Soil survey laboratories handle thousands of samples a year by hand. Staff weigh soil, boil it in acid and carry hot tubes between instruments. They need a closed line of cabinets that analyses the composition of soil unattended, overnight as well. It must dry, weigh, measure pH, centrifuge, shake, digest, reflux, titrate and run photometry and emission spectrometry.

Samples travel in 16 x 100 mm test tubes, in racks with the microplate footprint (127.76 x 85.48 mm). Staff add racks while the line works, watch the wet stages, and can stop it from its front. The room is at 15 to 30 °C, with soil dust and traces of acid vapour. It offers 400 V three-phase, pure water at 3 bar, argon and an acid-proof exhaust. ISO 13855, 13857 and 14119 apply.

The maker is a sheet-metal and machine-building shop. Its fitters have no crane on site.

| Target | Limit |
|---|---|
| Volume | 10 lines a year |
| Length, all that swings out included | 14 m |
| Width, likewise | 5 m |
| Height | 2.1 m |
| Mass | 5.5 t |
| Way in | door 1.8 m wide, 2.1 m high |
| Tubes in store | at least 1,500 |
| Loaded rack | up to 5 kg |
| Digestion / reflux | 250 °C / 150 °C, at least 20 tubes a batch |
| Air drawn in over hot acid | at least 1 m/s |
| Spill held at each wet station | at least 20 L |
| Weighing | to 1 mg |
| Power | 15 kW |
| Price, instruments included | EUR 900,000 |
| Special tooling | EUR 15,000 in all |

The designer's answer:

**What the brief loads**

Three things set the design: the room, the 5 kg rack and the acid. Racks must pass between a store and nine stations, and single tubes must move within each station. Those are different jobs. If one machine did both, filling a 24-tube block at about 20 s a tube would tie it up for 8 minutes while the other stations waited. So one robot carries racks, and each station has its own small gantry for tubes.

**Two rows round an aisle**

Cabinets are 1,700 long. Eight wet or measuring bays and four stores in one row, with the weighing module, would be about 22 m long, against 14 m allowed. Two rows of six face an aisle instead, with weighing across the left end and a thin closure at the right. The body is 11.99 m by 3.32 m.

A rack holds 12 tubes, and a store has five shelves of eight racks. Three stores would give at most 1,440 places, under the target. Four give 160 rack places. Five of them, in the first store, lie short of the robot's travel, which leaves 155 racks, or 1,860 tubes.

An overhead bridge would keep the aisle floor free. But a rigid mast that lifts 1,020 would then rise about a metre above the 1,850 roofs, past the 2.1 m limit. The robot therefore runs on a floor track.

**A robot that reaches both rows**

The shelves' racks stand 1,100 from the track's middle, the front bays' nests 1,025. A boom slides on a long beam, on a lift, on a turntable.

- Track: about 93 kg moves, by estimate. At 1.5 m/s² that takes 140 N plus wiper drag. A 400 W servo with 10:1 gear, rack and pinion gives 550 N.
- Turn: 0.64 N m x 50 gives 32 N m, or 24 after losses, and 70 at peak. The hardest move needs an estimated 31 N m, so it draws on peak torque in short bursts. The reducer's bearing takes 580 N m of tilt, against about 90 at rest and 300 in an emergency stop.
- Lift: about 20 kg x 9.81 = 196 N. A 20 x 10 ball screw on a 400 W servo gives 700 N, and a spring brake holds it.
- Reach: 10 kg x 1.5 m/s² = 15 N plus drag, against 150 N from the belt.

The boom is 40 x 60 x 6 aluminium box. Rack and gripper, 6 kg, hang 835 beyond its last screw: 49 N m over 15.4 cm³ is 3 MPa, and the boom bends 0.4 mm. The cranked wrist plate, 8 thick, has more stress: counted as only 50 wide, 59 N x 210 mm over 533 mm³ is 23 MPa.

The fork enters grooves in the rack, and coned pins lock it lengthwise. A rack foot with a 3 mm chamfer drops into a nest with a 2 mm chamfer, so it seats itself from 5 aside.

**Cables through a turning joint**

The turn covers 340°. Six cables rise on its axis through the hollow reducer, between glands 1,003 apart. Between the inserts that grip them 979 is free, so the twist is 174° a metre, for cables that bear 180°. A short run between clamps would wring them. The mast stands 50 back so that the boom passes the cable tube.

**Nine equal gantries**

Each gantry travels 1,300 x 600 x 300. About 12 kg moves in X and 5.5 kg in Y, so 3 m/s² takes 36 N and 17 N, against 150 and 80. Z lifts some 2 kg with 300 N. Ninety gantries a year do not repay a design of our own, so we buy sealed linear modules with motors and buffers. We make only the bracket, the quill and the fingers.

**Heat, acid and spills**

A heating block is a 290 x 200 x 70 aluminium bar with 24 wells, PTFE coated. It weighs about 10 kg: 10.3 x 0.9 kJ x 230 K over 1.6 kW is 22 minutes to 250 °C, before losses. It stands on thin stainless legs. A 316 canopy surrounds the tubes and leads to the fan: 0.08 m³/s through 0.06 m² is 1.3 m/s. On the reflux block a water-cooled plate surrounds the upper tubes.

Decks are 12 mm aluminium with an epoxy coat and a 200 mm grid of M6 holes, so stations can differ on one frame. Under each wet deck a polypropylene tray of 1,594 x 594 x 37 inside holds 35 L, or 32 L with its two cans standing in it. Liquids come up through the deck at the end away from the electrics, and drains fall through it beside the rinse blocks.

The balance stands on granite on the floor, through a hole in the deck with 10 mm of clearance all round, so gantry motion does not pass into it through the frame.

**Keeping people out while they load**

Racks go in through a recess with a light curtain. ISO 13855 asks 2,000 mm/s x 0.2 s = 400 mm, and the gantry stays about 550 behind the beams. A hand in the beams stops the weighing station and the aisle robot, while the bays work on. Spring-locked windows open only when the bay and the aisle robot have stopped and the heaters are under 50 °C. The price of open hatches to the aisle is that opening any window halts the robot.

**Made without moulds**

Ten lines a year and the tooling limit rule out moulds and castings.

- Frames are sawn steel tube, 40 x 40 x 2 except for the thicker window mullions, welded and coated. A 4 mm wall would add 1.9 kg/m, roughly 0.6 t in all, which is more than the whole mass margin.
- Skins are 1.5 mm steel, laser cut and folded. This asks for straight folds and constant radii.
- Robot plates are laser-cut aluminium, with only their seats, slots and mating edges milled.
- Two sections get their own extrusion dies: the end band and the mast column, which holds rails and screw in one length.
- The four rounded aisle corners are printed.
- Servos, guides, reducer, instruments, safety parts and console arms are bought.

**Build, move in, service**

Each station is finished in the shop with its deck, gantry and electrics. The left module goes in first, on a pallet truck with its console off. The track follows in five sections of 322 rack teeth, with rails and racks bridging the joints. Bays and stores roll in on castors, drop onto levelling feet and are bolted together. The closure comes last, and its outer and inner walls unscrew to reach the aisle. Lower panels lift off their hooks for access to cans and control boxes. The turn belt goes on with its motor slid in, and a screw then tensions it.

**Check against the brief**

- Volume of 10: served by processes without moulds.
- Length: met, 12.5 m of 14 with the end screen swivelled.
- Width: met, 4.2 m of 5 with a window open.
- Height: met, 1.854 m of 2.1 over the roof vents.
- Mass: 5 t by estimate; to be weighed.
- Door: met; the widest unit is 1.48 m of 1.8 with its console off, with 0.246 m left above it for the truck's lift.
- Store: met, 1,860 tubes against 1,500.
- 5 kg rack: the drives, boom and wrist plate bear it by calculation. The gripper's small screws and guides, the shelves with eight racks or 40 kg each, and the mast's sway, about 1 mm by estimate, are to be tested under full load.
- Hot batches: 24 tubes against 20, met. Temperatures are to be tested.
- Air speed: 1.3 m/s calculated under the canopies; to be tested. The cooling stands and the titration's heated cups have none, so they miss 1 m/s: before release, each needs a hood on the exhaust.
- Spill: the tray holds 32 L round its cans. The deck drains into it but has no rim, so how much of a spill reaches it is to be tested. Before release, each wet deck must get a sealed rim, and plugs in its spare screw holes behind the tray, or liquid runs off the back edge and through those holes onto the 400 V control box.
- Weighing: the balance reads 0.1 mg; to be tested with the gantry running.
- Power: ratings add up to about 13.4 kW before losses. Everything on at once is to be tested.
- Water at 3 bar: the condenser's welded lid is to be pressure tested.
- Stop and view: a stop button and a window on each of the six front bays, met. The two rear bays, wet as well, have steel panels: they need panes before release.
- Overnight: the waste can shuts off rinsing at 8 L, or 240 rinses of 33 mL; whether this and the reagents last a night is to be worked out.
- Room: guides are wiped or sealed against dust. The control boxes' heat at 30 °C is to be worked out, and corrosion tested.
- ISO 13855: 550 mm against 400; the stop in 0.2 s is to be measured. ISO 14119: bought guard locks; the stop circuit is to be proved. ISO 13857: the aisle has no roof and the closure stands clear of the floor, so an arm can reach the moving robot over the 600-deep stores, and over or under the still thinner closure. Before release, fixed panels must close the gap under the closure and, perforated to let heat out, the aisle's top from end to end; their mass has to be added to the 5 t. The model still lacks these panels, the added hoods, the rear bays' panes, and the rims and plugs of the wet decks.
- Price and tooling: not costed. Bought gantries, folded sheet and only two dies serve them.

Weak spots: the reach motor sweeps a radius of 602, with 620 to the rear bays. The cables keep within their twist only if the glands are tightened at mid-turn.

design.py (build123d, millimetres) builds the pieces and their assembly, and ends with product, the parts list, where each made piece names the folder of its shop programs. Its other words: bodies: what moves as one, the first standing still; joins: how the copies of a body hold; joints: a tree, each at 0 in the pose drawn; stops: copies that meet at the end of a range; couples: gears, screws, belts and cables; springs: their two ends; cables: drawn only; order: each copy with the way it comes from, and how far; show: about six seconds of the product at work; stands: false if it is held, hung or bolted down; mounted: what a wall, door or bench holds; yearly: how many are made in a year; spec: the ratings, loads, sizes and flows of such a product; drives: what moves each axis; tools: tool points with their payload. Part 1 of 7:

FILE: design.py
"""Unattended soil analysis line: two rows of cabinets round an aisle, a track robot in the aisle and a gantry in each working bay."""

import math
from collections import defaultdict
from typing import NamedTuple

from build123d import *


X, Y, Z = Vector(1, 0, 0), Vector(0, 1, 0), Vector(0, 0, 1)
HERE = Location()
ON = (Align.CENTER, Align.CENTER, Align.MIN)
CUT = Mode.SUBTRACT

# ---- Fasteners: coarse pitch, clearance hole, head diameter; 4.8 is the tapping screw for sheet and tube
TAPPING, TAPPING_PILOT = 4.8, 3.8
PITCH = {3: 0.5, 4: 0.7, TAPPING: 2.16, 5: 0.8, 6: 1, 8: 1.25, 10: 1.5, 12: 1.75, 16: 2}
CLEARANCE = {3: 3.4, 4: 4.5, TAPPING: 5.5, 5: 5.5, 6: 6.6, 8: 9, 10: 11}
HEAD = {3: 5.5, 4: 7, TAPPING: 9.1, 5: 8.5, 6: 10, 8: 13, 10: 16}
COUNTERBORE = {3: 6.5, 4: 8, TAPPING: 11, 5: 10, 6: 11, 8: 15, 10: 18}
WASHER_BORE, WASHER_D, WASHER_T = 5.3, 10, 1  # ISO 7089, M5


class Screws(NamedTuple):
    """A set of like screws: thread, length, what lies between head and thread, where the shanks point, and where the heads bear."""

    size: float
    length: float
    grip: float
    way: Vector
    seats: list

    def moved(self, place):
        return self._replace(way=turned(place, self.way), seats=[carried(place, seat) for seat in self.seats])

    def only(self, *which):
        return self._replace(seats=[self.seats[k] for k in which])


PIN_D, PIN_L, PIN_TIGHT, PIN_FREE = 6, 16, 5.98, 6.02  # ISO 8734, pressed into one piece and a slip fit in the next


class Pins(NamedTuple):
    """Dowels that locate a joint: where they cross its face, the way into the piece that they are pressed into, and how far they stand out of it."""

    points: list
    way: Vector
    proud: float = PIN_L / 2

    def moved(self, place):
        return self._replace(way=turned(place, self.way), points=[carried(place, point) for point in self.points])


def carried(place, point):
    return (place * Pos(*point)).position


def turned(place, way):
    return carried(place, way) - place.position


def ring(diameter, count, z=0, start=0, centre=(0, 0)):
    angles = [math.radians(start + 360 * k / count) for k in range(count)]
    return [(centre[0] + diameter / 2 * math.cos(a), centre[1] + diameter / 2 * math.sin(a), z) for a in angles]


# ---- The line. A cabinet's x runs along it, y from its outer face toward the aisle
BAYS, STORES = 6, 4
BAY_L, BAY_D, BAY_H = 1700, 960, 1850
LINE_W, STORE_D = 3320, 600
SKIN, ROLL, LONG_BEND, SIDE_BEND = 1.5, 30, 4.5, 3  # sheet thickness, the round edges of the hoods, and the inside radii of the long and the short folds
RIM_H, RIM_DROP, AISLE_R, CAP_T = 70, ROLL - SKIN, 150, 2  # the aisle's rolled rim, how far the frame stays under it, and its round corners
TUBE, WALL, MULLION_WALL = 40, 2, 5  # frame tube
FRAME_X, FRAME_Y = 6, 32  # the frame's outer faces
SKIN_X = FRAME_X - SKIN
BASE_Z, TOP_Z = 110, BAY_H - SKIN
SKIRT_Z = BASE_Z - SKIN
DECK_Z, DECK_T = 760, 12
BEARER_Z = DECK_Z - DECK_T
AISLE_Y = BAY_D - 2 * SKIN  # the frame's face toward the aisle
STORE_Y = STORE_D - 2 * SKIN
POST_X = (FRAME_X + TUBE / 2, BAY_L - FRAME_X - TUBE / 2)
POST_Y = (FRAME_Y + TUBE / 2, AISLE_Y - TUBE / 2)
INNER_X = FRAME_X + TUBE
RAIL_L = BAY_L - 2 * INNER_X
MID_X = BAY_L / 2
BASE_MID, DECK_MID, TOP_MID = BASE_Z + TUBE / 2, BEARER_Z - TUBE / 2, TOP_Z - TUBE / 2
RIM_MID, HOOD_X = TOP_MID - RIM_DROP, (250, MID_X, BAY_L - 250)
CROSS_X = (INNER_X + 22, MID_X, BAY_L - INNER_X - 22)
FOOT_X, CASTOR_X, FOOT_PLATE_T = 70, 200, 10
TIE_Z = 350  # bolts from cabinet to cabinet
BAND_Z = (722, 1594)  # the dark band
CHEEK_W = 220
MULLION_X = (CHEEK_W - TUBE / 2, BAY_L - CHEEK_W + TUBE / 2)
DOOR_X, DOOR_TOP, DOOR_DEEP, DOOR_RELIEF, DOOR_OPEN = CHEEK_W + 4, 1586, 22, 7, 100
WINDOW_W, WINDOW_Z, PANE_T, PANE_LAP = 1064, (828, 1497), 4, 22
TAPE_T = 3  # the pane lies on foam tape, which takes its growth
PANE_Y = SKIN + TAPE_T
HANDLE_L, HANDLE_Z, HANDLE_H, HANDLE_OUT = 510, 783, 24, 42
PIVOT_Y, PIVOT_Z, LUG_T = 14, BAND_Z[1] - TUBE / 2, 8
RIB_X, RIB_T = CHEEK_W + SKIN + 15, 5
STRUT_EYE, STRUT_FOOT_Z, STRUT_TUBE = (45, PIVOT_Z - 110), 1200, 196  # gas spring
LOWER_TOP, LOWER_FLANGE = 716, 26
HOOK_X, HOOK_Y, HOOK_T, HOOK_LIFT = (120, BAY_L - 120), (16, 22), 5, 4.5  # the lower panel hangs on two hooks, and lifts off
HATCH_X, HATCH_Z = 75, (BEARER_Z + 2, 1110)
VALANCE_Z, METER_X, METER_Z = 1375, [MID_X + 255 * k for k in (-1.5, -0.5, 0.5, 1.5)], 1437
CONSOLE_X, CONSOLE_Z, CONSOLE_SWING = 1570, 1082, 60
BUTTONS = [(x, 0, z - CONSOLE_Z) for z in (815, 880) for x in (-30, 40)]
MONITOR_LEAD = (44, 0, 60)
READER_AT = (-55, 0, 1000 - CONSOLE_Z)  # the card reader beside a console's bracket
SCREEN_W, SCREEN_H, MONITOR_T, MONITOR_EDGE, SCREEN_BORDER = 535, 315, 28, 10, 16
CONSOLE_HINGE, CONSOLE_POST, END_POST = (0, -40), (245, -116), (0, -38)  # the wall arm's upright axes, from the middle of its bracket
EYE_D, EYE_PIN, LINK_W, HINGE_EYE_Z, POST_EYE_Z = 56, 20, 44, (-55, 40), (-10, 75)
TILT_AT, TILT_EYE, TILT_PIN, SCREEN_BACK = (0, -39, 200), 28, 12, -24  # from the post's axis; the screen's back from the tilt pin
SWIVEL, TILT, END_TURN = 15, 15, -6
KEYBOARD_W, KEYBOARD_Y, KEYBOARD_Z, KEYBOARD_T, STRUT_W, END_STRUT_W = 450, (-376, -186), -99, 5, 113, 20
GANTRY_Z = 1560  # top of the gantry's bearers
GRID_X, GRID_Y, GRID = range(250, 1451, 200), range(250, 651, 200), 200  # tapped holes in the deck
NEST_X, NEST_Y, NEST_T = (380, 600, 940, 1120, 770), 715, 12  # the last lies on the track's axis in the weighing station
NESTS = [(x, NEST_Y) for x in NEST_X] + [(NEST_X[-1], 235)]  # the last is loaded by hand
GROMMET_D, COLLAR_H, TRUNK_Y, DUCT_D, FAN_L = 44, 20, 712, 125, 200
WELL_AT, EXHAUST_AT, CABLE_AT, SERVICE_AT, FLUID_AT = (450, 550), (190, 775), (113, 880), (1575, 875), (130, 130)  # openings in the deck; liquids pass over the tray, far from the electrics
DECK_Y = (FRAME_Y + TUBE + 2, AISLE_Y - TUBE - 2)
DECK_EARTH = (CROSS_X[1] - 60, 880, BEARER_Z)
CANS, CAN_H, CAN_NECK = [(1000, 260), (1250, 260)], 305, (0, -55)  # reagent and waste
LEVEL_AT, LEVEL_STEM, LEAK_AT = (17, CAN_NECK[1]), 110, (1500, 600)  # the switch in the waste can's cap trips at 8 L, and the sensor on the tray's floor at 1 L
RINSE_AT = {"left": (350, 450), "middle": (950, 450), "right": (1350, 650)}
DRAIN_D, DRAIN_OUT = 13, 135  # a rinse block's overflow falls through the deck so far beside it; the spare holes drain the deck into the tray
WATER_VALVES = [Pos(x, 300, BEARER_Z) * Rot(180, 0, 0) * Rot(0, 0, 90) for x in (130, 180)]  # for rinsing and for cooling; they hang over the tray
VALVE_L, VALVE_W, VALVE_EARS, VALVE_PORT = 50, 30, 70, 50
GRILLE_PLACE, GRILLE_EARS, GRILLE_SLOT = Pos(*EXHAUST_AT, DECK_Z) * Rot(0, 0, -45), 180, 6  # ISO 13857 asks 10 behind such a slot, and the fan's hub lies 82 under it
UPRIGHT_X, UPRIGHT_W, UPRIGHT_D = (110, MID_X, BAY_L - 110), 80, 60
TIERS, SHELF_T, SHELF_X, SHELF_RACK_Y = range(460, 1421, 240), 3, 60, 480
SHELF_Y, SHELF_BACK_H, SHELF_LIP_H = (FRAME_Y + TUBE + UPRIGHT_D, STORE_Y - TUBE - 2), 50, 25
SHELF_BRACKET_X = (UPRIGHT_X[0] - UPRIGHT_W / 2 - SHELF_T, *[x + UPRIGHT_W / 2 for x in UPRIGHT_X[1:]])
SHELF_RACK_X = [MID_X + 190 * (k - 3.5) for k in range(8)]  # the place nearest the line's left end lies short of the track, and stays empty
RACK_L, RACK_W, RACK_H, RACK_GRIP_Z = 127.76, 85.48, 50, 33  # SLAS microplate footprint
RACK_FOOT, RACK_TUBES = (70, 110), [(x, y) for x in (-22, 0, 22) for y in (-42, -14, 14, 42)]
FOOT_H, FOOT_LEAD, POCKET_PLAY, POCKET_LEAD = 5, 3, 0.5, 2  # a rack seats itself from 3 aside on a shelf, and from 5 in a nest
GROOVE_W, GROOVE_D, GROOVE_LEAD = 14.5, 4, 2
FORK_PIN_D, FORK_PIN_L, FORK_PIN_OUT, FORK_PIN_HOLE, CATCH_D, CATCH_MOUTH = 4, 15, 5, 3.98, 4.2, 8  # the coned pins find their holes from 3 aside
FORK_PIN_CONE, FORK_PIN_EDGE = 1.5, 0.3
VIAL_D, VIAL_L, WELL_D, WELL_MOUTH = 16, 100, 16.5, 19.5  # every rack and every station takes tubes of 16

END_L, CLOSURE_L = 1350, 240
BAND_W, BAND_TAPER, BAND_LIP, BAND_FLANGE, BAND_T, MITRE_GAP = 100, 15, 33, 62, 3, 0.2
WALL_INSET, WALL_RIB_Y = 30, (900, LINE_W - 900)  # ribs keep an end wall flat
RECESS_Y, RECESS_Z, RECESS_D = (1625, 2290), (BEARER_Z + TUBE, 1718), 540
SILL_BEARER_X, SILL_BEARER_Y = (170, 420), (1600, 2460)  # under the middle and the inner edge of the recess's floor
ROOF_RIB_Y = [LINE_W * k / 4 for k in (1, 2, 3)]  # under the left module's roof
MAIN_SWITCH_AT, MAIN_SWITCH_SIZE, MAIN_KNOB = Pos(END_L - 150, LINE_W, 1600) * Rot(0, 0, 180), (140, 130, 200), 60  # in the left module's rear face
CURTAIN_X, CURTAIN_SLOT = 20 - BAND_W, 6  # the beams cross the mouth, 545 before the gantry: ISO 13855 asks 400 for a 14 mm curtain and a stop in 0.2 s
DISPLAY_AT, DISPLAY_SIZE, DISPLAY_BODY = (2911, 1560), (548, 314, 5), (510, 276, 32)  # its bezel lies on the wall, and its body behind it
END_CONSOLE_AT = (1095, 1097)
ROOF_VENTS, VENT_SIZE, VENT_HOLE = [(END_L - x, 2970, BAY_H) for x in (590, 195)], (24, 190, 4), (16, 180)
WEIGH = Pos(-FRAME_X - AISLE_Y, LINE_W / 2 + MID_X, 0) * Rot(0, 0, -90)  # the weighing station is a bay's inside, turned
WEIGH_Y = (LINE_W / 2 - MID_X + POST_X[0], LINE_W / 2 + MID_X - POST_X[0])

SHEET_SCREW = Screws(TAPPING, 13, SKIN, -Z, [])
TIE_BOLTS = Screws(10, 12, WALL, X, [(BAY_L - FRAME_X - WALL, 0, TIE_Z)])
HOOD_SCREWS = SHEET_SCREW._replace(grip=2 * SKIN, way=-Y, seats=[(x, BAY_D, RIM_MID) for x in HOOD_X])
PANEL_Z = (200, 820, 1490)
PANEL_SCREWS = SHEET_SCREW._replace(way=X, seats=[(SKIN_X, POST_Y[0], z) for z in PANEL_Z])
MULLION_SCREWS = Screws(5, 8, SKIN, -X, [(CHEEK_W + SKIN, POST_Y[0], z) for z in PANEL_Z[1:]])
DECK_SCREWS = Screws(TAPPING, 13, 6, -Z, [(x, y, BEARER_Z + 6) for x in CROSS_X[::2] for y in (POST_Y[0] + 120, POST_Y[1] - 120)])
TRAY_X, TRAY_Y, TRAY_Z, TRAY_H, TRAY_T = (50, BAY_L - 50), (80, 680), BASE_Z + TUBE, 40, 3  # it holds 35 L
SERVICE_PANEL_SCREWS = SHEET_SCREW._replace(way=Y, seats=[(x, FRAME_Y - SKIN, z) for z in (DECK_MID + 8, PIVOT_Z) for x in (400, BAY_L - 400)])
BOX_L, BOX_H, BOX_D, BOX_BACK = 680, 400, 170, 4  # the control box hangs on the rear rails
BOX_AT = Pos(1240, AISLE_Y - TUBE - BOX_BACK, (BASE_MID + DECK_MID) / 2) * Rot(90, 0, 0)
BOX_SCREWS = SHEET_SCREW._replace(grip=BOX_BACK, seats=[(x, y * (DECK_MID - BASE_MID) / 2, 0) for y in (-1, 1) for x in (-300, 300)])
CABLE_SLOT, CABLE_OUT = 11, 145  # cables leave through a slot in its floor, where no finger passes
LID_SCREWS = Screws(4, 8, SKIN, -Z, [(x * (BOX_L / 2 - 10), 0, BOX_D + SKIN) for x in (-1, 1)])
VALANCE_SCREWS = SHEET_SCREW._replace(way=Z, seats=[(x, POST_Y[0], BAND_Z[1] - TUBE - SKIN) for x in (350, BAY_L - 350)])
METER_SCREWS = Screws(4, 8, SKIN, -Y, [(x, SKIN, 0) for x in (-60, 60)])
HANDLE_SCREWS = Screws(5, 12, SKIN, -Y, [(x, SKIN, 0) for x in (14 - HANDLE_L / 2, HANDLE_L / 2 - 14)])
CONSOLE_SCREWS = Screws(6, 16, 8 + SKIN, Y, [(0, -8, z) for z in (-100, 100)])
VESA_SCREWS = Screws(4, 10, 3, -Y, [(x, 3, z) for x in (-50, 50) for z in (-50, 50)])  # VESA 100
DISPLAY_SCREWS = Screws(3, 5, SKIN, -Y, [(x * (DISPLAY_SIZE[0] / 2 - 8), SKIN, z) for x in (-1, 1) for z in (-100, 100)])
NEST_SCREWS = Screws(6, 12, 5, -Z, [(0, y, 5) for y in (-68, 68)])
UPRIGHT_SCREWS = SHEET_SCREW._replace(grip=WALL, way=-Y, seats=[(0, FRAME_Y + TUBE + WALL, z) for z in (BASE_MID, TOP_MID)])
CURTAIN_SCREWS = Screws(4, 8, SKIN, -Y, [(CURTAIN_X + 16, RECESS_Y[0] + SKIN, z) for z in (RECESS_Z[0] + 80, RECESS_Z[1] - 80)])
CATCH_X, WINDOW_CATCH_Z = (MID_X - 50, MID_X + 50), DECK_MID + 8
LOCK_SCREWS = Screws(TAPPING, 13, 5, -Z, [(MID_X + x, POST_Y[0], BEARER_Z + 5) for x in (-85, 85)])  # the guard lock lies on the deck rail, below the pane
LOCK_L, LOCK_W, LOCK_H, LOCK_PAD_T = 150, 36, 30, 8
TONGUE_AT, TONGUE_W, TONGUE_T, TONGUE_TIP = Pos(MID_X - 55, 0, DECK_Z), 14, 2.5, 58
TONGUE_SCREWS = Screws(4, 8, TONGUE_T, -Y, [(x, SKIN + LOCK_PAD_T + TONGUE_T, 0) for x in (-16, 16)])
MAIN_SWITCH_SCREWS = Screws(5, 8, SKIN, Y, [(x, 0, z) for x in (-55, 55) for z in (-85, 85)])


# ---- Linear guides, belt axes and ball screws
class Guide(NamedTuple):
    """A profile rail with its block, to catalogue sizes."""

    rail_w: float
    rail_h: float
    screw: int
    sink: float
    height: float
    gap: float
    width: float
    length: float
    along: float
    across: float
    thread: int
    depth: float


GUIDE_9 = Guide(9, 6.5, 3, 3.5, 10, 2, 20, 40, 16, 15, 3, 4)  # the long block: 18 N m
GUIDE_15 = Guide(15, 15, 4, 5.3, 28, 4.3, 34, 62, 26, 26, 4, 5.5)
GUIDE_20 = Guide(20, 17.5, 5, 8.5, 30, 4.6, 44, 78, 36, 32, 5, 7)
GUIDE_25 = Guide(23, 22, 6, 9, 40, 5.5, 48, 84, 35, 35, 6, 8)


def rail_screws(guide, length, places):
    """Rails are drawn with a few of their holes"""
    grip = guide.rail_h - guide.sink
    return Screws(guide.screw, length, grip, -Z, [(x, 0, grip) for x in places])


def block_screws(guide, length, grip, places=(0,)):
    seats = [(x + i * guide.along / 2, j * guide.across / 2, guide.height + grip) for x in places for i in (-1, 1) for j in (-1, 1)]
    return Screws(guide.thread, length, grip, -Z, seats)


BUFFER_D, SWITCH_OUT, SWITCH_GAP, SWITCH_PITCH = 14, 2, 1, 0.5  # a limit switch senses at 1.5; it is set by its M5 x 0.5 thread, and locked with threadlocker
TRIP, HOME = 5, 10  # a limit switch trips so far before the buffer, and an axis parks so far from it
LEAD_IN = 0.5  # at the mouth of a pilot's bore
BEAM_W, BEAM_H, BEAM_WALL, BRACKET_T, SADDLE_T = 40, 60, 6, 8, 10
PULLEY_OD, PULLEY_TEETH, BELT_W, BELT_T, BELT_LAND, BELT_PITCH = 30.7, 20, 15, 1.75, 0.57, 5  # HTD 5M
CLAMP_Z = GUIDE_15.height + SADDLE_T  # a belt axis has its origin on top of its beam
PULLEY_Z = CLAMP_Z + BELT_T + PULLEY_OD / 2
DRIVE_AT = Pos(0, -BEAM_W / 2 - BRACKET_T, PULLEY_Z) * Rot(-90, 0, 0)
SIDE_RAIL = Pos(0, BEAM_W / 2, -BEAM_H / 2) * Rot(-90, 0, 0)
SADDLE_Y = BEAM_W / 2 + GUIDE_15.height
FACE_Y = SADDLE_Y + SADDLE_T
SERVO_PILOT, SERVO_PCD, SERVO_SHAFT = 50, 70, 14  # 60 mm servo flange
BRACKET_SCREWS = Screws(6, 16, BRACKET_T, Y, [(0, -BEAM_W / 2 - BRACKET_T, z) for z in (-15, -45)])
IDLER_SCREWS = BRACKET_SCREWS._replace(seats=[(x, -BEAM_W / 2 - BRACKET_T, -20) for x in (-12, 12)])
GEAR_SCREWS = Screws(5, 16, BRACKET_T, -Z, ring(SERVO_PCD, 4, BRACKET_T, 45))
CLAMP_X, CLAMP_TEETH, CLAMP_SQUEEZE = (-20, 44), 12, 0.2  # six teeth for each end of the belt
CAP_SCREWS = Screws(4, 16, 8, -Z, [(sum(CLAMP_X) / 2 + x, y, CLAMP_Z + 8) for x in (-18, 18) for y in (-12, 12)])
TAB_SCREWS = Screws(4, 16, 5.5, -Y, [(x, SADDLE_Y + 5.5, CLAMP_Z - 6) for x in (-11, 11)])


class BallScrew(NamedTuple):
    """A ball screw that hangs from its fixed support, with z = 0 at that support's shoulder and the supports' feet toward -y."""

    d: float
    lead: float
    thread: float
    nut_d: float
    nut_l: float
    flange: float
    flats: float
    pcd: float
    nut_screw: int
    journal: int
    tail: int
    centre: float
    support_w: float
    support_screw: int


LIFT_SCREW = BallScrew(20, 10, 1090, 36, 55, 58, 44, 47, 6, 15, 12, 32, 76, 6)
FIXED_L, FLOATING_L, LOCK_NUT_L, JOURNAL_L, TAIL_L, FLANGE_T, NUT_GAP = 28, 20, 8, 38, 16, 10, 8
MOTOR_FACE_Z = JOURNAL_L + TAIL_L + 32


def support_screws(screw, z):
    seats = [(x * (screw.support_w / 2 - 8), 16 - screw.centre + screw.support_screw, z) for x in (-1, 1)]
    return Screws(screw.support_screw, 30, 16 + screw.support_screw, -Y, seats)


def fixed_screws(screw):
    return support_screws(screw, FIXED_L / 2)


def floating_screws(screw):
    return support_screws(screw, -screw.thread - FLOATING_L / 2)


def nut_screws(screw):
    return Screws(screw.nut_screw, 20, FLANGE_T, -Z, ring(screw.pcd, 4, 0, 45))


# ---- Gantry
class Module(NamedTuple):
    """A linear module, to catalogue sizes. Its x is the way of travel, from the first place of the slider's middle, and its foot lies on z = 0."""

    width: float
    height: float
    stroke: float
    slider: float
    ends: tuple
    motor: tuple


X_MODULE = Module(120, 70, 1300, 150, (69, 165), (-144, -84, -260, -60, 1, 61))
Y_MODULE = Module(80, 56, 600, 100, (25, 104), (714, 754, -200, -40, 3, 43))
Z_MODULE = Module(60, 46, 300, 70, (40, 20), (-200, -75, -20, 20, 0, 40))
SLIDER_T, MODULE_FLOOR, MODULE_THREAD, Y_FOOT_T = 12, 13, 11.5, 8
X_AXIS, X_POSE, Y_START, Y_POSE = Pos(152, 855, GANTRY_Z), 40, 160, 300
Y_AXIS = Pos(0, Y_START - X_AXIS.position.Y, X_MODULE.height) * Rot(0, 0, 90)  # from the X slider
HEAD_AT = Pos(0, 0, Y_MODULE.height) * Rot(0, 0, -90)  # from the Y slider
ANGLE_LEGS, ANGLE_T, ANGLE_L, Z_MODULE_X = (200, 100), 10, 60, 60
ANGLE_AT = Pos(Z_MODULE_X, 0, ANGLE_T) * Rot(0, 180, 0)
Z_AXIS = Location(Plane((Z_MODULE_X, 0, -86), x_dir=-Z, z_dir=X))  # from the head
QUILL_W, QUILL_T, QUILL_X = 50, 10, (-30, 394)  # from the Z slider
HAND_L, HAND_W, HAND_H, HAND_STROKE, HAND_PINION_D = 70, 32, 56, 10, 10  # the tube gripper; its x is the way of the jaws, and z points to the fingertips
HAND_AT = Location(Plane((360, 0, Z_MODULE.height - HAND_W / 2), x_dir=Y, z_dir=X))
FINGER_X, FINGER_W, FINGER_Z, JAW_LUG_T = (4, 12), 14, (58, 140), 6
BEARER_SCREWS = Screws(6, 12, WALL, Z, [(POST_X[0], X_AXIS.position.Y + y, GANTRY_Z - WALL) for y in (-40, 40)])
Y_FOOT_SCREWS = Screws(6, 16, Y_FOOT_T, -Z, [(x, y, Y_FOOT_T) for x in (655, 703) for y in (-48, 48)])
ANGLE_SCREWS = Screws(6, 20, ANGLE_T, -Z, [(25 * side, 18 * side, ANGLE_T) for side in (-1, 1)])
Z_FOOT_SCREWS = Screws(6, 20, ANGLE_T, Z, [(x, 0, -ANGLE_T) for x in (5, 85)])
QUILL_SCREWS = Screws(6, 20, QUILL_T, -Z, [(x, 0, Z_MODULE.height + QUILL_T) for x in (-20, 20)])
HAND_SCREWS = Screws(4, 16, QUILL_T, -Y, [(x, HAND_W / 2 + QUILL_T, 20) for x in (-15, 15)])
TUBE_FINGER_SCREWS = Screws(3, 10, JAW_LUG_T, -X, [(FINGER_X[1] + JAW_LUG_T, 0, z) for z in (64, 76)])

# ---- The aisle robot's gripper. Its x is the way of the jaws, and z points to the fingertips
GRIPPER_L, GRIPPER_W, GRIPPER_T, JAW_TRAVEL, JAW_Y = 90, 66, 10, 25, 22
MODULE, PINION_TEETH, BACKLASH = 1, 18, 0.1
JAW_Z, JAW_T, JAW_BLOCK_X = GRIPPER_T + GUIDE_9.height, 5, -14
MOTOR_PILOT, JAW_SHAFT, PINION_HUB, PINION_Z = 14, 6, 14, (JAW_Z - 1, JAW_Z + JAW_T - 0.5)
RACK_STEP = math.pi * MODULE
RACK_GAPS = [(k + 0.5) * RACK_STEP for k in range(-10, 5)]
JAW_RAIL = Pos(0, JAW_Y, GRIPPER_T)
JAW_RAIL_SCREWS = rail_screws(GUIDE_9, 8, (-38, 22))
JAW_SCREWS = block_screws(GUIDE_9, 8, JAW_T, (JAW_BLOCK_X,)).only(0, 3).moved(JAW_RAIL)
FINGER_SCREWS = Screws(3, 12, 7, -Z, [(10, y, JAW_Z + JAW_T + 7) for y in (16, 27)])
JAW_MOTOR_SCREWS = Screws(3, 10, 6.5, -Z, [(x, 0, 6.5) for x in (-12, 12)])
GRIPPER_SCREWS = Screws(4, 16, 8, Y, [(x, -GRIPPER_W / 2 - 8, GRIPPER_T / 2) for x in (-17, 17)])
FORK_GRIP, JAW_FLAT = 135, 2.5
DOWEL_D, DOWEL_L, DOWEL_HOLE = 3, 14, 2.98

# ---- Aisle robot
TRACK_MODULE, SECTION_TEETH, SECTIONS = 2, 322, 5
SECTION_L = math.pi * TRACK_MODULE * SECTION_TEETH  # a whole number of teeth, so that the pitch runs on over each joint
TRACK_Y, TRACK_X = 1740, (BAYS * BAY_L - SECTIONS * SECTION_L) / 2
TRACK_START, TRACK_POSE = 340, 4950
TRACK_TRAVEL = BAYS * BAY_L - 2 * TRACK_START
SLEEPER_T, BED_W, BED_H, BED_WALL, BED_Y, GAUGE = 15, 100, 50, 6, 150, 340
SEAT_T, SEAT_Y, DATUM_H = 10, (-187, -107), 2  # the milled strip on each beam; rail and rack bear against the two sides of its rib
BED_Z = SLEEPER_T + BED_H + SEAT_T
TRACK_RACK_Y, TRACK_RACK_W, TRACK_PINION_D, TRACK_BLOCK_X = SEAT_Y[1], 20, 20 * TRACK_MODULE, 200  # the rack's pitch line
TRACK_RAIL_SCREWS = rail_screws(GUIDE_25, 20, (330, 970))  # from the middle of a rail, which lies over a joint of the bed
TRACK_RACK_SCREWS = Screws(6, 20, 13, -Z, [(x, TRACK_RACK_Y - 11, BED_Z + 13) for x in (330, 970)])
SPLICE_T = 10
SPLICE_SCREWS = Screws(8, 16, SPLICE_T, Y, [(x, -BED_Y - BED_W / 2 - SPLICE_T, SLEEPER_T + BED_H / 2) for x in (-80, 80)])
SLEEPER_X = (-700, 700)
TROUGH_Y, TROUGH_W, TROUGH_H, TROUGH_T = 20, 100, 40, 3
CARRIAGE_L, CARRIAGE_W, CARRIAGE_T = 640, 410, 20
CARRIAGE_Z = BED_Z + GUIDE_25.height + CARRIAGE_T
TRACK_BLOCK_SCREWS = [block_screws(GUIDE_25, 20, 13, (-TRACK_BLOCK_X, TRACK_BLOCK_X)).moved(Pos(0, y * GAUGE / 2, BED_Z)) for y in (-1, 1)]
TRACK_DRIVE_AT = Pos(250, TRACK_RACK_Y + TRACK_PINION_D / 2, CARRIAGE_Z) * Rot(180, 0, 0)
TRACK_PILOT, TRACK_SHAFT, MESH_PLAY = 60, 20, 1.4  # planetary gear of frame 80; it slides on the plate to set the mesh
TRACK_BUFFER_D, TRACK_BUFFER_H = 40, 36
TRACK_SWITCHES = [(x * (TRACK_BLOCK_X + GUIDE_25.length / 2 + TRIP), -GAUGE / 2, BED_Z + TRACK_BUFFER_H + SWITCH_GAP + SWITCH_OUT) for x in (-1, 1)]  # they sense the buffers
TRACK_GEAR_SCREWS = Screws(5, 20, 12, -Z, ring(80, 4, 12, 45))
PEDESTAL_X, PEDESTAL_Y, PEDESTAL_T, REDUCER_Z = (-80, 170), 90, 15, 315
TURN_Z, TURN_T, TURN_RANGE, TURN_POSE = REDUCER_Z + 21, 20, 170, 90
REDUCER_PILOT, OUTPUT_D, OUTPUT_SUNK = 118, 100, 3  # hollow strain wave unit, size 32, with a piloted output; its bearing takes 580 N m of tilt
TURN_STOP_D, TURN_STOP_H, TURN_STOP_AT = 16, 18, -35  # a stud on the pedestal and one under the turn plate meet at both ends of the range
TURN_STOP_PCD = TURN_STOP_D / math.sin(math.radians(180 - TURN_RANGE) / 2)
TURN_STOP, TURN_LUG = (ring(TURN_STOP_PCD, 1, z, TURN_STOP_AT)[0] for z in (REDUCER_Z, TURN_Z))
TURN_SWITCHES = [ring(TURN_STOP_PCD, 1, TURN_Z - TURN_STOP_H - SWITCH_GAP - SWITCH_OUT, TURN_STOP_AT + side * (180 - TURN_RANGE))[0] for side in (-1, 1)]
TURN_MOTOR_AT, TURN_PULLEY_OD, TURN_BELT_Z = Pos(110, 0, 244), 56.2, 272
WALL_FOOT_SCREWS = Screws(8, 25, 11, Z, [(x, PEDESTAL_Y - PEDESTAL_T / 2, CARRIAGE_Z - 11) for x in (-55, 45, 145)])
WALL_TOP_SCREWS = Screws(8, 20, 6, -Z, [(x, y, REDUCER_Z - PEDESTAL_T + 6) for x, y, _ in WALL_FOOT_SCREWS.seats])
WALL_FOOT_PINS, WALL_TOP_PINS = (Pins([(x, PEDESTAL_Y - PEDESTAL_T / 2, z) for x in (-25, 115)], way) for z, way in ((CARRIAGE_Z, Z), (REDUCER_Z - PEDESTAL_T, -Z)))
TURN_SEAT_X, TURN_SEAT_T = (-40, 50), 10
BELT_SLACKEN, BELT_TAKE_UP, SEAT_SLOT_W = 16, 3, 5.3  # the motor's seat slides in slots: in until the belt passes the flanges of both pulleys, and out to tension it
SHELF_SCREWS = Screws(5, 25, PEDESTAL_T + WASHER_T, -Y, [(x, PEDESTAL_Y + WASHER_T, TURN_SEAT_T / 2) for x in (-22, 34)]).moved(TURN_MOTOR_AT)
TENSION_BAR_T, TENSION_BAR_H = 10, 20  # across the ends of the pedestal's walls; the screw in its middle draws the seat out, before the four in the slots clamp it
TENSION_AT = Pos(PEDESTAL_X[1] + TENSION_BAR_T, 0, TURN_MOTOR_AT.position.Z + TURN_SEAT_T / 2)
TENSION_BAR_SCREWS = Screws(5, 20, TENSION_BAR_T, -X, [(0, side * (PEDESTAL_Y - PEDESTAL_T / 2), 0) for side in (-1, 1)]).moved(TENSION_AT)
TENSION_SCREW = Screws(5, 30, TENSION_AT.position.X - TURN_MOTOR_AT.position.X - TURN_SEAT_X[1], -X, [TENSION_AT.position])
FLANGE_SCREWS = Screws(5, 16, 8, Z, ring(SERVO_PCD, 4, -8, 45))
REDUCER_SCREWS = Screws(5, 20, 9, -Z, ring(131, 8, 9, 22.5))
OUTPUT_TOP = TURN_Z + OUTPUT_SUNK - REDUCER_Z
OUTPUT_SCREWS = Screws(6, 20, 10, -Z, ring(82, 8, OUTPUT_TOP + 10, 22.5))
OUTPUT_PIN = Pins(ring(82, 1, TURN_Z + OUTPUT_SUNK, 90), Z)
INPUT_SCREWS = Screws(3, 25, 20, Z, ring(43, 3, -33.5 - 20))
LINER_D, LINER_BORE, LINER_L, LINER_FLANGE, LINER_FLANGE_T = 26, 22, 100, 36, 4
# The mast's six cables rise straight along the turn's axis, and are free to twist from a gland on the carriage to one on top of the cable tube
MAST_CABLES = list(zip((6, 6, 6, 3, 3, 4), ring(9, 3, start=120) + ring(16, 3, start=300)))  # lift, reach, gripper, the two axes' switches, camera: size and place in the bundle
GLAND_D, GLAND_PITCH, GLAND_THREAD_L, GLAND_FLATS, GLAND_HEX_H, GLAND_H, GLAND_BORE, GLAND_INSERT_Z = 32, 1.5, 8, 36, 20, 31, 22, 7  # EN 62444
GLAND_PLATE_SIZE, GLAND_POST_H = (100, 50, 8), 60
GLAND_Z = CARRIAGE_Z + GLAND_POST_H + GLAND_PLATE_SIZE[2]
GLAND_PLATE_SCREWS = Screws(6, 16, GLAND_PLATE_SIZE[2], -Z, ring(80, 2, GLAND_Z))
GLAND_POSTS = [(x, y, CARRIAGE_Z) for x, y, _ in GLAND_PLATE_SCREWS.seats]
CABLE_TUBE_D, CABLE_TUBE_WALL, CABLE_TUBE_L, CABLE_TUBE_TAP = 40, 5, 840, 14
TUBE_FOOT_D, TUBE_FOOT_T, TUBE_FOOT_HUB, TUBE_FOOT_H, TUBE_FOOT_BORE = 74, 8, 46, 80, 25
TUBE_SOCKET, LINER_RECESS = 70, LINER_FLANGE_T + 0.3  # the liner's flange centres the foot, which shuts it in
TUBE_FOOT_AT = Pos(0, 0, TURN_Z + TURN_T)
CABLE_TUBE_AT = TUBE_FOOT_AT * Pos(0, 0, TUBE_FOOT_H - TUBE_SOCKET)
TOP_GLAND_AT = CABLE_TUBE_AT * Pos(0, 0, CABLE_TUBE_L) * Rot(0, 0, -TURN_POSE)
TUBE_FOOT_SCREWS = Screws(4, 16, TUBE_FOOT_T, -Z, ring(62, 4, TUBE_FOOT_T, 45))
MAST_BACK = 50  # the mast stands back, so that the boom passes beside the cable tube; the wrist plate is cranked as far, so that the gripper reaches radially
MAST_AT = Pos(0, -MAST_BACK, 0)
COVER_SCREWS = Screws(5, 12, SKIN, Y, [(x, -CARRIAGE_W / 2 - SKIN, CARRIAGE_Z - CARRIAGE_T / 2) for x in (60, 290)])
COLUMN_Z, COLUMN_Y, COLUMN_W, COLUMN_D, COLUMN_WALL = (TURN_Z + TURN_T, 1576), -148, 160, 100, 8
LIFT_TRAVEL, LIFT_LOW, LIFT_POSE, LIFT_RAIL_X, LIFT_BLOCK_Z = 1020, 454, 505, 61, 40
LIFT_AXIS, LIFT_NUT_BACK = Pos(0, -150, 1470), 26
LIFT_PLATE_Y, LIFT_PLATE_T = COLUMN_Y + GUIDE_20.height, 20
LIFT_RAILS = [Pos(x * LIFT_RAIL_X, COLUMN_Y, LIFT_LOW) * Rot(-90, 0, 0) * Rot(0, 0, -90) for x in (-1, 1)]
LIFT_RAIL_SCREWS = rail_screws(GUIDE_20, 16, (-30, 330, 690, 1050))
LIFT_BLOCK_SCREWS = [block_screws(GUIDE_20, 20, 14, (-LIFT_BLOCK_Z, LIFT_BLOCK_Z)).moved(rail) for rail in LIFT_RAILS]
LIFT_NUT_AT = LIFT_AXIS * Pos(0, 0, -NUT_GAP - LIFT_TRAVEL)
LIFT_NUT_SCREWS = Screws(6, 25, 13, -Y, [(x, LIFT_PLATE_Y + 13, LIFT_NUT_AT.position.Z - FLANGE_T - z) for x in (-30, 30) for z in (9, 31)])
LIFT_SEAT_SCREWS = Screws(6, 20, COLUMN_WALL, Y, [(x, LIFT_AXIS.position.Y - LIFT_SCREW.centre - COLUMN_WALL, LIFT_AXIS.position.Z + MOTOR_FACE_Z - 6) for x in (-33, 33)])
LIFT_MOTOR_SCREWS = Screws(5, 16, 8, -Z, ring(SERVO_PCD, 4, MOTOR_FACE_Z + 8, 45))
GUSSET_T, GUSSET_FLOAT = 12, 3  # one gusset is dowelled; the other's screws stand in slots, which take the 1 either way of the extrusion's width
GUSSET_SCREWS = Screws(8, 20, GUSSET_T, -X, [(COLUMN_W / 2 + GUSSET_T, y, z) for y, z in ((-172, 380), (-228, 380), (-200, 490))])
GUSSET_FOOT_SCREWS = Screws(6, 25, 13, Z, [((COLUMN_W + GUSSET_T) / 2, y, COLUMN_Z[0] - 13) for y in (-155, -200, -245)])
GUSSET_PINS = Pins([((COLUMN_W + GUSSET_T) / 2, y, COLUMN_Z[0]) for y in (-178, -222)], Z)
MAST_HEAD_Y, MAST_HEAD_Z = (-255, 10), (1530, 1660, 1750)  # the cover over the lift's motor and the top of its travel
MAST_HEAD_SCREWS = Screws(5, 8, SKIN, -X, [(COLUMN_W / 2 + SKIN, y, MAST_HEAD_Z[0] + 20) for y in (-225, -175)])
REACH_START, REACH_SPAN, REACH_BEAM, REACH_PULLEYS, REACH_BLOCK_X = -380, (-HOME, 630), (-525, 345), (-490, 320), 45  # the shelves lie at 600
REACH_MIN = 500
REACH_AXIS = Pos(0, LIFT_PLATE_Y + LIFT_PLATE_T + BEAM_W / 2, LIFT_LOW + 56)
REACH_RAIL_SCREWS = rail_screws(GUIDE_15, 16, (-380, -260, -80, 100, 280))
REACH_BEAM_SCREWS = Screws(6, 16, BEAM_WALL, -Y, [(x, BEAM_WALL - BEAM_W / 2, -BEAM_H / 2 + z) for x in (-LIFT_RAIL_X, LIFT_RAIL_X) for z in (-16, 16)])
REACH_SADDLE_SCREWS = block_screws(GUIDE_15, 10, 5.5, (-REACH_BLOCK_X, REACH_BLOCK_X)).moved(SIDE_RAIL)
BOOM_Y, BOOM_TIP = FACE_Y + BEAM_W / 2, REACH_MIN - REACH_START - FORK_GRIP - 75
BOOM_SCREWS = Screws(6, 12, BEAM_WALL, -Y, [(x, FACE_Y + BEAM_WALL, -BEAM_H / 2) for x in (-REACH_BLOCK_X, 0, REACH_BLOCK_X)])
WRIST_SCREWS = Screws(6, 16, 8, -Z, [(BOOM_TIP - x, BOOM_Y, 8) for x in (15, 60)])
WRIST_Y = BOOM_Y + MAST_BACK
CAMERA_AT, CAMERA_EARS = Pos(BOOM_TIP + 32, WRIST_Y, 8), 56
BOOM_GRIPPER = Location(Plane((REACH_MIN - REACH_START - FORK_GRIP, WRIST_Y, -GRIPPER_W / 2), x_dir=-Y, z_dir=X))

# ---- Process units and electrics
BLOCK_L, BLOCK_W, BLOCK_H, STAND_H, WELL_DEEP = 290, 200, 70, 40, 40
BLOCK_AT, BLOCK_EARTH = (450, 450), (BLOCK_L / 2, 0, STAND_H + 15)
BLOCK_WELLS = [(45 * (i - 2.5), 45 * (j - 1.5)) for i in range(6) for j in range(4)]
BLOCK_SCREWS = Screws(6, 12, 2, Z, [(x, y, STAND_H - 2) for x in (-90, 90) for y in (-45, 45)])
HEATERS = [(x, y * BLOCK_W / 2, STAND_H + 10) for x in (-45, 45) for y in (-1, 1)]
POST_H, CONDENSER_W, CONDENSER_T, REFLUX_L = 15, 210, 40, 125  # the cooled block surrounds the upper part of each long tube, which stands 30 above it for the fingers
CONDENSER_Z, CONDENSER_POSTS = STAND_H + BLOCK_H + POST_H, [(x, 0) for x in (-135, 135)]
CHANNEL = [(90, -80), (90, 90), (0, 90), (0, -90), (-90, -90), (-90, 80)]  # the cooling water winds past every tube, under a welded lid
CHANNEL_W, CHANNEL_DEEP, CHANNEL_LID_W, CHANNEL_LID_T = 17, 34, 21, 4
CONDENSER_PORTS = [(x, math.copysign(CONDENSER_W / 2, y), CONDENSER_Z + CONDENSER_T / 2) for x, y in (CHANNEL[0], CHANNEL[-1])]
DIGESTION_HOT, REFLUX_HOT = 250, 150
COOLING_AT, COOLING_SIZE = (350, 250), (230, 60, 50)  # a hot tube stands here until it is cool enough for a rack
COOLING_WELLS = [(28 * (i - 2.5), y) for i in range(6) for y in (-16, 16)]
FUME_X, FUME_Y, FUME_H, FUME_SLOT = (85, 285), (332, 856), 220, (115, 190)  # the duct between the block and the exhaust
CANOPY_END, CANOPY_W, CANOPY_Z, CANOPY_MOUTH = 612, 224, (100, 200), (260, 192)  # it encloses the tubes; the fan's 0.08 m3/s come in through 0.06 m2, at 1.3 m/s

CENTRIFUGE_D, CENTRIFUGE_Z, BOWL_Z = 400, (-300, 110), (-30, 104)  # it hangs in the deck by its flange
CENTRIFUGE_SCREWS = Screws(6, 16, 5, -Z, [(x * GRID, y * GRID / 2, 5) for x in (-1, 1) for y in (-1, 1)])
BUCKET_PCD, BUCKETS, BUCKET_SEAT_Z = 170, 8, -2  # the rotor indexes each bucket under the port in the lid, through which the gantry lowers a tube
PORT_W, PORT_SLIDE_W, PORT_SLIDE_T, PORT_STROKE = 50, 70, 6, 60
BALANCE_WELL, BALANCE_TOP, BALANCE_SEAT_Z, SHIELD_D, SHIELD_TOP = 180, 60, 70, 70, 176  # the tube stands wholly within the draught shield
SHIELD_LID_AT = (0, -100, BALANCE_TOP)  # the gantry parks the shield's lid here, and sets it on for each final reading
DOSER_PIVOT, DOSER_TILT = Vector(-58, 0, 208), 105  # from the balance's axis; tipped so far, the source tube's lip stands 15 above the middle of the tube on the balance
DOSER_STAND_Y, DOSER_STAND_T, DOSER_FOOT_X = 30, 10, (-170, -110)
DOSER_MOTOR_AT = Location(Plane(DOSER_PIVOT + Y * (DOSER_STAND_Y + DOSER_STAND_T), x_dir=X, z_dir=-Y))
DOSER_SCREWS = Screws(5, 25, DECK_T, Z, [(x, DOSER_STAND_Y + DOSER_STAND_T / 2, -DECK_T) for x in (DOSER_FOOT_X[0] + 12, DOSER_FOOT_X[1] - 12)])
CRADLE_W, CRADLE_Y, CRADLE_Z, CRADLE_WELL, CRADLE_HUB = 30, (-12, 28), (-46, 20), 60, 14  # from the pivot
CRADLE_SET_Y, PLUNGER_AT, VIBRATOR_AT = 22, (-CRADLE_W / 2, 0, 5), (-CRADLE_W / 2, 19, -30)
CAPPER_SIZE, CAPPER_WELL, CAPPER_DEEP = (230, 60, 70), (-60, 0), 60  # a solenoid grips the tube in its well, while the gantry presses a stopper in or draws it
GRIP_AT, GRIP_NOSE, GRIP_STROKE = (CAPPER_WELL[0], -CAPPER_SIZE[1] / 2, 45), 12, 5
STOPPER_SEATS, STOPPER_D, STOPPER_L = [(x, y) for x in (-15, 15, 45, 75) for y in (-14, 14)], VIAL_D - 2, 12
ELECTRODE_AT, ELECTRODE_WELLS = (350, 350), [(40 * (k - 1.5), 0) for k in range(4)]  # the electrodes wait in storage solution
FUME_SCREWS = Screws(6, 12, SKIN, -Z, [(FUME_X[0] - 16, y, SKIN) for y in (400, 760)])
CAROUSEL_D, CAROUSEL_Z, CAROUSEL_T, CAROUSEL_RINGS = 600, 80, 8, ((390, 24), (470, 32), (550, 40))
SEAT_HOLE, GUIDE_DISC_UP = 13, 45  # a tube stands with its coned foot in the lower disc, and the upper one holds it upright
CAROUSEL_SCREWS = Screws(5, 16, CAROUSEL_T, -Z, ring(80, 4, CAROUSEL_Z + CAROUSEL_T))
GUIDE_DISC_Z = CAROUSEL_Z + CAROUSEL_T + GUIDE_DISC_UP
GUIDE_DISC_SCREWS = Screws(6, 16, CAROUSEL_T, -Z, ring(310, 4, GUIDE_DISC_Z + CAROUSEL_T))
BOARD_SIZE, BOARD_T, STANDOFF_H = (120, 80), 1.6, 10
BOARD_SCREWS = Screws(3, 6, BOARD_T, -Z, [(x, y, STANDOFF_H + BOARD_T) for x in (-55, 55) for y in (-35, 35)])
BOARD_PLUGS, PLUG_PITCH = {"supply": (-54, 20, 90), "bus": (-34, -34, 0), "gripper": (8, -34, 0), "outputs": (54, -10, 90), "inputs": (-20, 34, 0)}, 2.5  # first pin, and turn
EAR_T = 3


def ears(pitch, size=6):
    """The two screws through the base flange of a cased unit."""
    return Screws(size, 12 if size > 4 else 8, EAR_T, -Z, [(x * pitch / 2, 0, EAR_T) for x in (-1, 1)])


SERVO_DRIVE_SIZE, SERVO_DRIVE_EARS = (170, 50, 130), ears(190, 4)
DIN_L, DIN_W, DIN_H, DIN_Y = 620, 35, 7.5, 40  # top-hat rail, EN 60715
DIN_SCREWS = Screws(4, 8, 1, -Z, [(x, DIN_Y, 1) for x in (-250, 250)])
DIN_UNITS = {"Gantry drive": (100, 170, 130), "Stepper drive": (30, 110, 80), "Heater relay": (45, 100, 100), "Computer": (50, 140, 110), "Power supply": (50, 125, 115),
             "Board carrier": (84, 124, 12), "Safety relay": (68, 110, 110), "Branch breakers": (90, 90, 70), "Disconnect": (72, 90, 75)}  # width, height, depth, from left to right
DIN_PLACES = {unit: Pos(sum(size[0] + 3 for size in list(DIN_UNITS.values())[:k]) + (DIN_UNITS[unit][0] - DIN_L) / 2 + 3, DIN_Y) for k, unit in enumerate(DIN_UNITS)}
KNOB_D = 36  # the disconnect's handle stands through the lid
CARRIED_BOARD = Pos(0, 0, DIN_UNITS["Board carrier"][2]) * Rot(0, 0, 90)
ROBOT_DRIVES = [Pos(x, 45, CARRIAGE_Z) * Rot(0, 0, 90) for x in (-290, -235, -180, -125)]
ROBOT_BOARD = Pos(255, 50, CARRIAGE_Z) * Rot(0, 0, 90)
CHAIN_AT, COLUMN_WAYS = (0, 20, CARRIAGE_Z), [(0, COLUMN_Y - COLUMN_D, z) for z in (COLUMN_Z[0] + 60, 1000)]
EARTH_STUD_H, CARRIAGE_EARTH = 16, (-150, -100, CARRIAGE_Z)
GROMMETS = {"Deck grommet": (GROMMET_D, DECK_T, COLLAR_H), "Carriage grommet": (GROMMET_D, CARRIAGE_T), "Column grommet": (35, COLUMN_WALL), "Console grommet": (14, 8)}  # hole, wall, collar
EXHAUST_PLACE = Pos(*EXHAUST_AT, BEARER_Z) * Rot(180, 0, 0) * Rot(0, 0, -45)


# ======== Features that the pieces share; each works on the part that is being built


def block(x0, x1, y0, y1, z0, z1, mode=Mode.ADD):
    with Locations((x0, y0, z0)):
        Box(x1 - x0, y1 - y0, z1 - z0, align=Align.MIN, mode=mode)


def rods(d, starts, way, length, mode=Mode.ADD):
    with Locations(*[Plane(start, z_dir=way) for start in starts]):
        Cylinder(d / 2, length, align=ON, mode=mode)


def holes(d, starts, way, depth):
    rods(d, starts, way, depth, CUT)


def clear(screws, sunk=0):
    """Clearance holes, with a counterbore or an access hole that reaches so far behind the heads."""
    holes(CLEARANCE[screws.size], screws.seats, screws.way, screws.grip)
    if sunk:
        holes(COUNTERBORE[screws.size], screws.seats, -screws.way, sunk)


def tap(screws, depth=None):
    """Tapped holes, or the pilots of tapping screws: four pitches past the tips, unless a depth is given."""
    d = TAPPING_PILOT if screws.size == TAPPING else screws.size
    depth = depth or math.ceil(screws.length - screws.grip + 4 * PITCH[screws.size])
    holes(d, [Vector(seat) + screws.way * screws.grip for seat in screws.seats], screws.way, depth)


def lead_in(d, mouths, way, size=LEAD_IN):
    """A chamfer at the mouths of holes that run along the way."""
    with Locations(*[Plane(mouth, z_dir=way) for mouth in mouths]):
        Cone(d / 2 + size, d / 2, size, align=ON, mode=CUT)


def pilot(d, mouth, way, depth):
    """The bore for a spigot of that size, with 0.1 of play."""
    holes(d + 0.1, [mouth], way, depth)
    lead_in(d + 0.1, [mouth], way)


def wells(points, z, depth, d=WELL_D):
    mouths = [(x, y, z) for x, y, *_ in points]
    holes(d, mouths, -Z, depth)
    lead_in(d, mouths, -Z, (WELL_MOUTH - WELL_D) / 2)


def slots(width, travel, middles, way, depth):
    """Slots that lie along x."""
    for middle in middles:
        with BuildSketch(Plane(middle, x_dir=X, z_dir=way)) as shape:
            SlotCenterToCenter(travel, width)
        extrude(shape.sketch, depth, dir=way, mode=CUT)


def ream(pins, tight, depth):
    """The holes of dowels, in the piece that holds them tight or in the one that slips over them."""
    d, way = (PIN_TIGHT, pins.way) if tight else (PIN_FREE, -pins.way)
    holes(d, pins.points, way, depth)
    lead_in(d, pins.points, way)


def outline(plane, corners, radius=0):
    with BuildSketch(plane) as shape:
        Polygon(*corners, align=None)
        if radius:
            fillet(shape.vertices(), radius)
    return shape.sketch


def rectangle(plane, u0, u1, v0, v1, radius=0):
    return outline(plane, [(u0, v0), (u1, v0), (u1, v1), (u0, v1)], radius)


def fold(plane, path, t=SKIN, rolls=None, radius=None):
    """The section of a folded sheet that lies left of the path. The inside radius is one thickness if none is given; rolls gives a corner another outside radius."""
    path = [Vector(*point) for point in path]
    lefts = [Z.cross((b - a).normalized()) for a, b in zip(path, path[1:])]
    mitres = [lefts[0], *[(a + b) / (1 + a.dot(b)) for a, b in zip(lefts, lefts[1:])], lefts[-1]]
    other = [point + mitre * t for point, mitre in zip(path, mitres)]
    with BuildSketch(plane) as section:
        Polygon(*[(p.X, p.Y) for p in path + other[::-1]], align=None)
        for k in range(1, len(path) - 1):
            outer = (rolls or {}).get(k, (radius or t) + t)
            outside, inside = (path[k], other[k]) if lefts[k - 1].cross(lefts[k]).Z > 0 else (other[k], path[k])
            fillet(section.vertices().sort_by_distance(inside)[0], outer - t)
            fillet(section.vertices().sort_by_distance(outside)[0], outer)
    return section.sketch


def at_x(x):
    return Plane.YZ.offset(x)


def at_y(y):
    return Plane.XZ.offset(-y)


def at_z(z):
    return Plane.XY.offset(z)


def tube(plane, u, v, way, length, w=TUBE, h=TUBE, wall=WALL, radius=None):
    """A length of hollow section with its middle at u, v on the plane."""
    radius = radius or 2 * wall
    with BuildSketch(plane) as section:
        with Locations((u, v)):
            RectangleRounded(w, h, radius) if radius > wall else Rectangle(w, h)
            RectangleRounded(w - 2 * wall, h - 2 * wall, radius - wall, mode=CUT) if radius > wall else Rectangle(w - 2 * wall, h - 2 * wall, mode=CUT)
    extrude(section.sketch, length, dir=way)


def lathed(profile, mode=Mode.ADD):
    """A round body about z from its half section, as (radius, z)."""
    revolve(outline(Plane.XZ, profile), Axis.Z, mode=mode)


def hexagon(across_flats, z0, z1, mode=Mode.ADD):
    with BuildSketch(at_z(z0)) as section:
        RegularPolygon(across_flats / 2, 6, major_radius=False)
    extrude(section.sketch, z1 - z0, mode=mode)


# ======== Frame of a cabinet

REAR = Pos(0, POST_Y[1] - POST_Y[0], 0)
RIM = Pos(0, 0, -RIM_DROP)
BOX_PILOTS = BOX_SCREWS.moved(REAR.inverse() * BOX_AT)
FLIP = Pos(BAY_L, 2 * POST_Y[0], 0) * Rot(0, 0, 180)  # takes a post, mullion or foot plate to the right end


def post(top):
    tube(at_z(BASE_Z), POST_X[0], POST_Y[0], Z, top - BASE_Z)
    clear(TIE_BOLTS.moved(FLIP * Pos(0, POST_Y[0], 0)), TUBE)


def make_post():
    with BuildPart() as outer:
        post(TOP_Z)
        tap(PANEL_SCREWS, WALL)
    return outer.part


def make_aisle_post():
    with BuildPart() as inner:
        post(TOP_Z - RIM_DROP)
    return inner.part


def make_mullion():
    with BuildPart() as mullion:
        tube(at_z(BEARER_Z), MULLION_X[0], POST_Y[0], Z, BAND_Z[1] - TUBE - BEARER_Z, wall=MULLION_WALL)
        tap(MULLION_SCREWS, MULLION_WALL)
        holes(6, [(CHEEK_W, POST_Y[0], STRUT_FOOT_Z)], -X, MULLION_WALL)
    return mullion.part


def make_base_rail():
    with BuildPart() as rail:
        tube(at_x(INNER_X), POST_Y[0], BASE_MID, X, RAIL_L)
        holes(18, [(x, POST_Y[0], BASE_Z) for x in (FOOT_X, CASTOR_X, BAY_L - CASTOR_X, BAY_L - FOOT_X)], Z, WALL)  # room for the stems
        holes(5, [(MID_X, FRAME_Y, BASE_MID)], Y, WALL)  # flow-drilled for 5 of thread; the collar is not drawn
        tap(BOX_PILOTS.only(0, 1), WALL)
        holes(TAPPING_PILOT, [(x, FRAME_Y + TUBE, BASE_MID) for x in UPRIGHT_X], -Y, WALL)
    return rail.part


def make_deck_rail():
    with BuildPart() as rail:
        tube(at_x(INNER_X), POST_Y[0], DECK_MID, X, RAIL_L)
        holes(5, [(x, FRAME_Y, WINDOW_CATCH_Z) for x in CATCH_X], Y, WALL)  # flow-drilled for 5 of thread; the collar is not drawn
        tap(LOCK_SCREWS, WALL)
        tap(BOX_PILOTS.only(2, 3), WALL)
        tap(SERVICE_PANEL_SCREWS.only(0, 1), WALL)
    return rail.part


def make_hinge_rail():
    with BuildPart() as rail:
        tube(at_x(INNER_X), POST_Y[0], PIVOT_Z, X, RAIL_L)
        tap(VALANCE_SCREWS, WALL)
        tap(SERVICE_PANEL_SCREWS.only(2, 3), WALL)
    return rail.part


def make_roof_rail():
    with BuildPart() as rail:
        tube(at_x(INNER_X), POST_Y[0], TOP_MID, X, RAIL_L)
        holes(TAPPING_PILOT, [(x, FRAME_Y + TUBE, TOP_MID) for x in sorted({*HOOD_X, *UPRIGHT_X})], -Y, WALL)
    return rail.part


def make_cross_rail():
    with BuildPart() as rail:
        tube(at_y(FRAME_Y + TUBE), 0, 0, Y, POST_Y[1] - POST_Y[0] - TUBE)
        tap(DECK_SCREWS.only(0, 1).moved(Pos(-CROSS_X[0], 0, -DECK_MID)), WALL)
    return rail.part


def make_gantry_bearer():
    with BuildPart() as bearer:
        tube(at_y(FRAME_Y + TUBE), POST_X[0], GANTRY_Z - TUBE / 2, Y, POST_Y[1] - POST_Y[0] - TUBE)
        clear(BEARER_SCREWS, TUBE)
    return bearer.part


def make_store_rail():
    with BuildPart() as rail:
        tube(at_y(FRAME_Y + TUBE), 0, 0, Y, STORE_Y - FRAME_Y - 2 * TUBE)
    return rail.part


def make_foot_plate():
    with BuildPart() as plate:
        extrude(rectangle(at_z(BASE_Z - FOOT_PLATE_T), FRAME_X + 24, CASTOR_X + 32, POST_Y[0] - 25, POST_Y[0] + 25, 5), FOOT_PLATE_T)
        holes(16, [(FOOT_X, POST_Y[0], BASE_Z)], -Z, FOOT_PLATE_T)
        holes(12, [(CASTOR_X, POST_Y[0], BASE_Z)], -Z, FOOT_PLATE_T)
    return plate.part


def make_foot_pad():
    with BuildPart() as pad:
        extrude(rectangle(at_z(BASE_Z - FOOT_PLATE_T), -22, 22, -25, 25, 5), FOOT_PLATE_T)
        holes(16, [(0, 0, BASE_Z)], -Z, FOOT_PLATE_T)
    return pad.part


def make_tie_pad():
    with BuildPart() as pad:
        block(-FRAME_X, FRAME_X, -15, 15, TIE_Z - 40, TIE_Z + 40)
        tap(TIE_BOLTS.moved(Pos(-BAY_L, 0, 0)), 2 * FRAME_X)
    return pad.part


def make_hinge_lug():
    with BuildPart() as lug:
        block(-10, 10, 0, FRAME_Y - PIVOT_Y, 0, LUG_T)
        Cylinder(10, LUG_T, align=ON)
        Hole(3)
    return lug.part


def make_panel_hook():
    with BuildPart() as hook:
        (near, far), seat, rail = (HOOK_Y[0] + 0.5, HOOK_Y[1] - 0.5), LOWER_TOP - SKIN, BEARER_Z - TUBE
        corners = [(near, rail - 12), (FRAME_Y + 28, rail - 12), (FRAME_Y + 28, rail), (FRAME_Y, rail), (FRAME_Y, seat), (far, seat), (far, seat + HOOK_LIFT), (near, seat + HOOK_LIFT)]
        extrude(outline(at_x(-HOOK_T / 2), corners), HOOK_T, dir=X)
    return hook.part


# ======== Skin of a cabinet


def make_side_liner():
    with BuildPart() as liner:
        block(0, SKIN, FRAME_Y + 4, AISLE_Y - 4, HATCH_Z[0], GANTRY_Z - 10)
    return liner.part


def under_rim(x, y0, z0):
    """A sheet across a cabinet that reaches up into the aisle's rolled rim."""
    with BuildSketch(at_x(x)) as shape:
        Polygon((y0, z0), (AISLE_Y - 4, z0), (AISLE_Y - 4, TOP_Z - 2), (y0, TOP_Z - 2), align=None)
        fillet(shape.vertices().group_by(Axis.Y)[-1].sort_by(Axis.X)[-1], RIM_DROP)
    extrude(shape.sketch, SKIN, dir=X)


def make_gable():  # shuts the end of a bay above its side liner, so that fumes stay in
    with BuildPart() as gable:
        under_rim(SKIN_X, FRAME_Y + TUBE + 2, GANTRY_Z - TUBE + 8)
    return gable.part


def make_service_panel():  # the fixed guard of a rear bay, screwed from outside
    with BuildPart() as panel:
        extrude(rectangle(at_y(FRAME_Y), FRAME_X + 8, BAY_L - FRAME_X - 8, BAND_Z[0] + 4, BAND_Z[1] - 2, 3), SKIN)
        clear(SERVICE_PANEL_SCREWS)
    return panel.part


def make_hatch_wall():
    with BuildPart() as wall:
        block(FRAME_X + 8, BAY_L - FRAME_X - 8, AISLE_Y, AISLE_Y + SKIN, BASE_Z + 8, TOP_Z - RIM_DROP - 2)
        extrude(rectangle(at_y(AISLE_Y), HATCH_X, BAY_L - HATCH_X, *HATCH_Z, 10), SKIN, dir=Y, mode=CUT)
        clear(HOOD_SCREWS)
    return wall.part


def make_return_panel():
    with BuildPart() as panel:
        under_rim(BAY_L - FRAME_X, STORE_Y - TUBE, BASE_Z)
    return panel.part
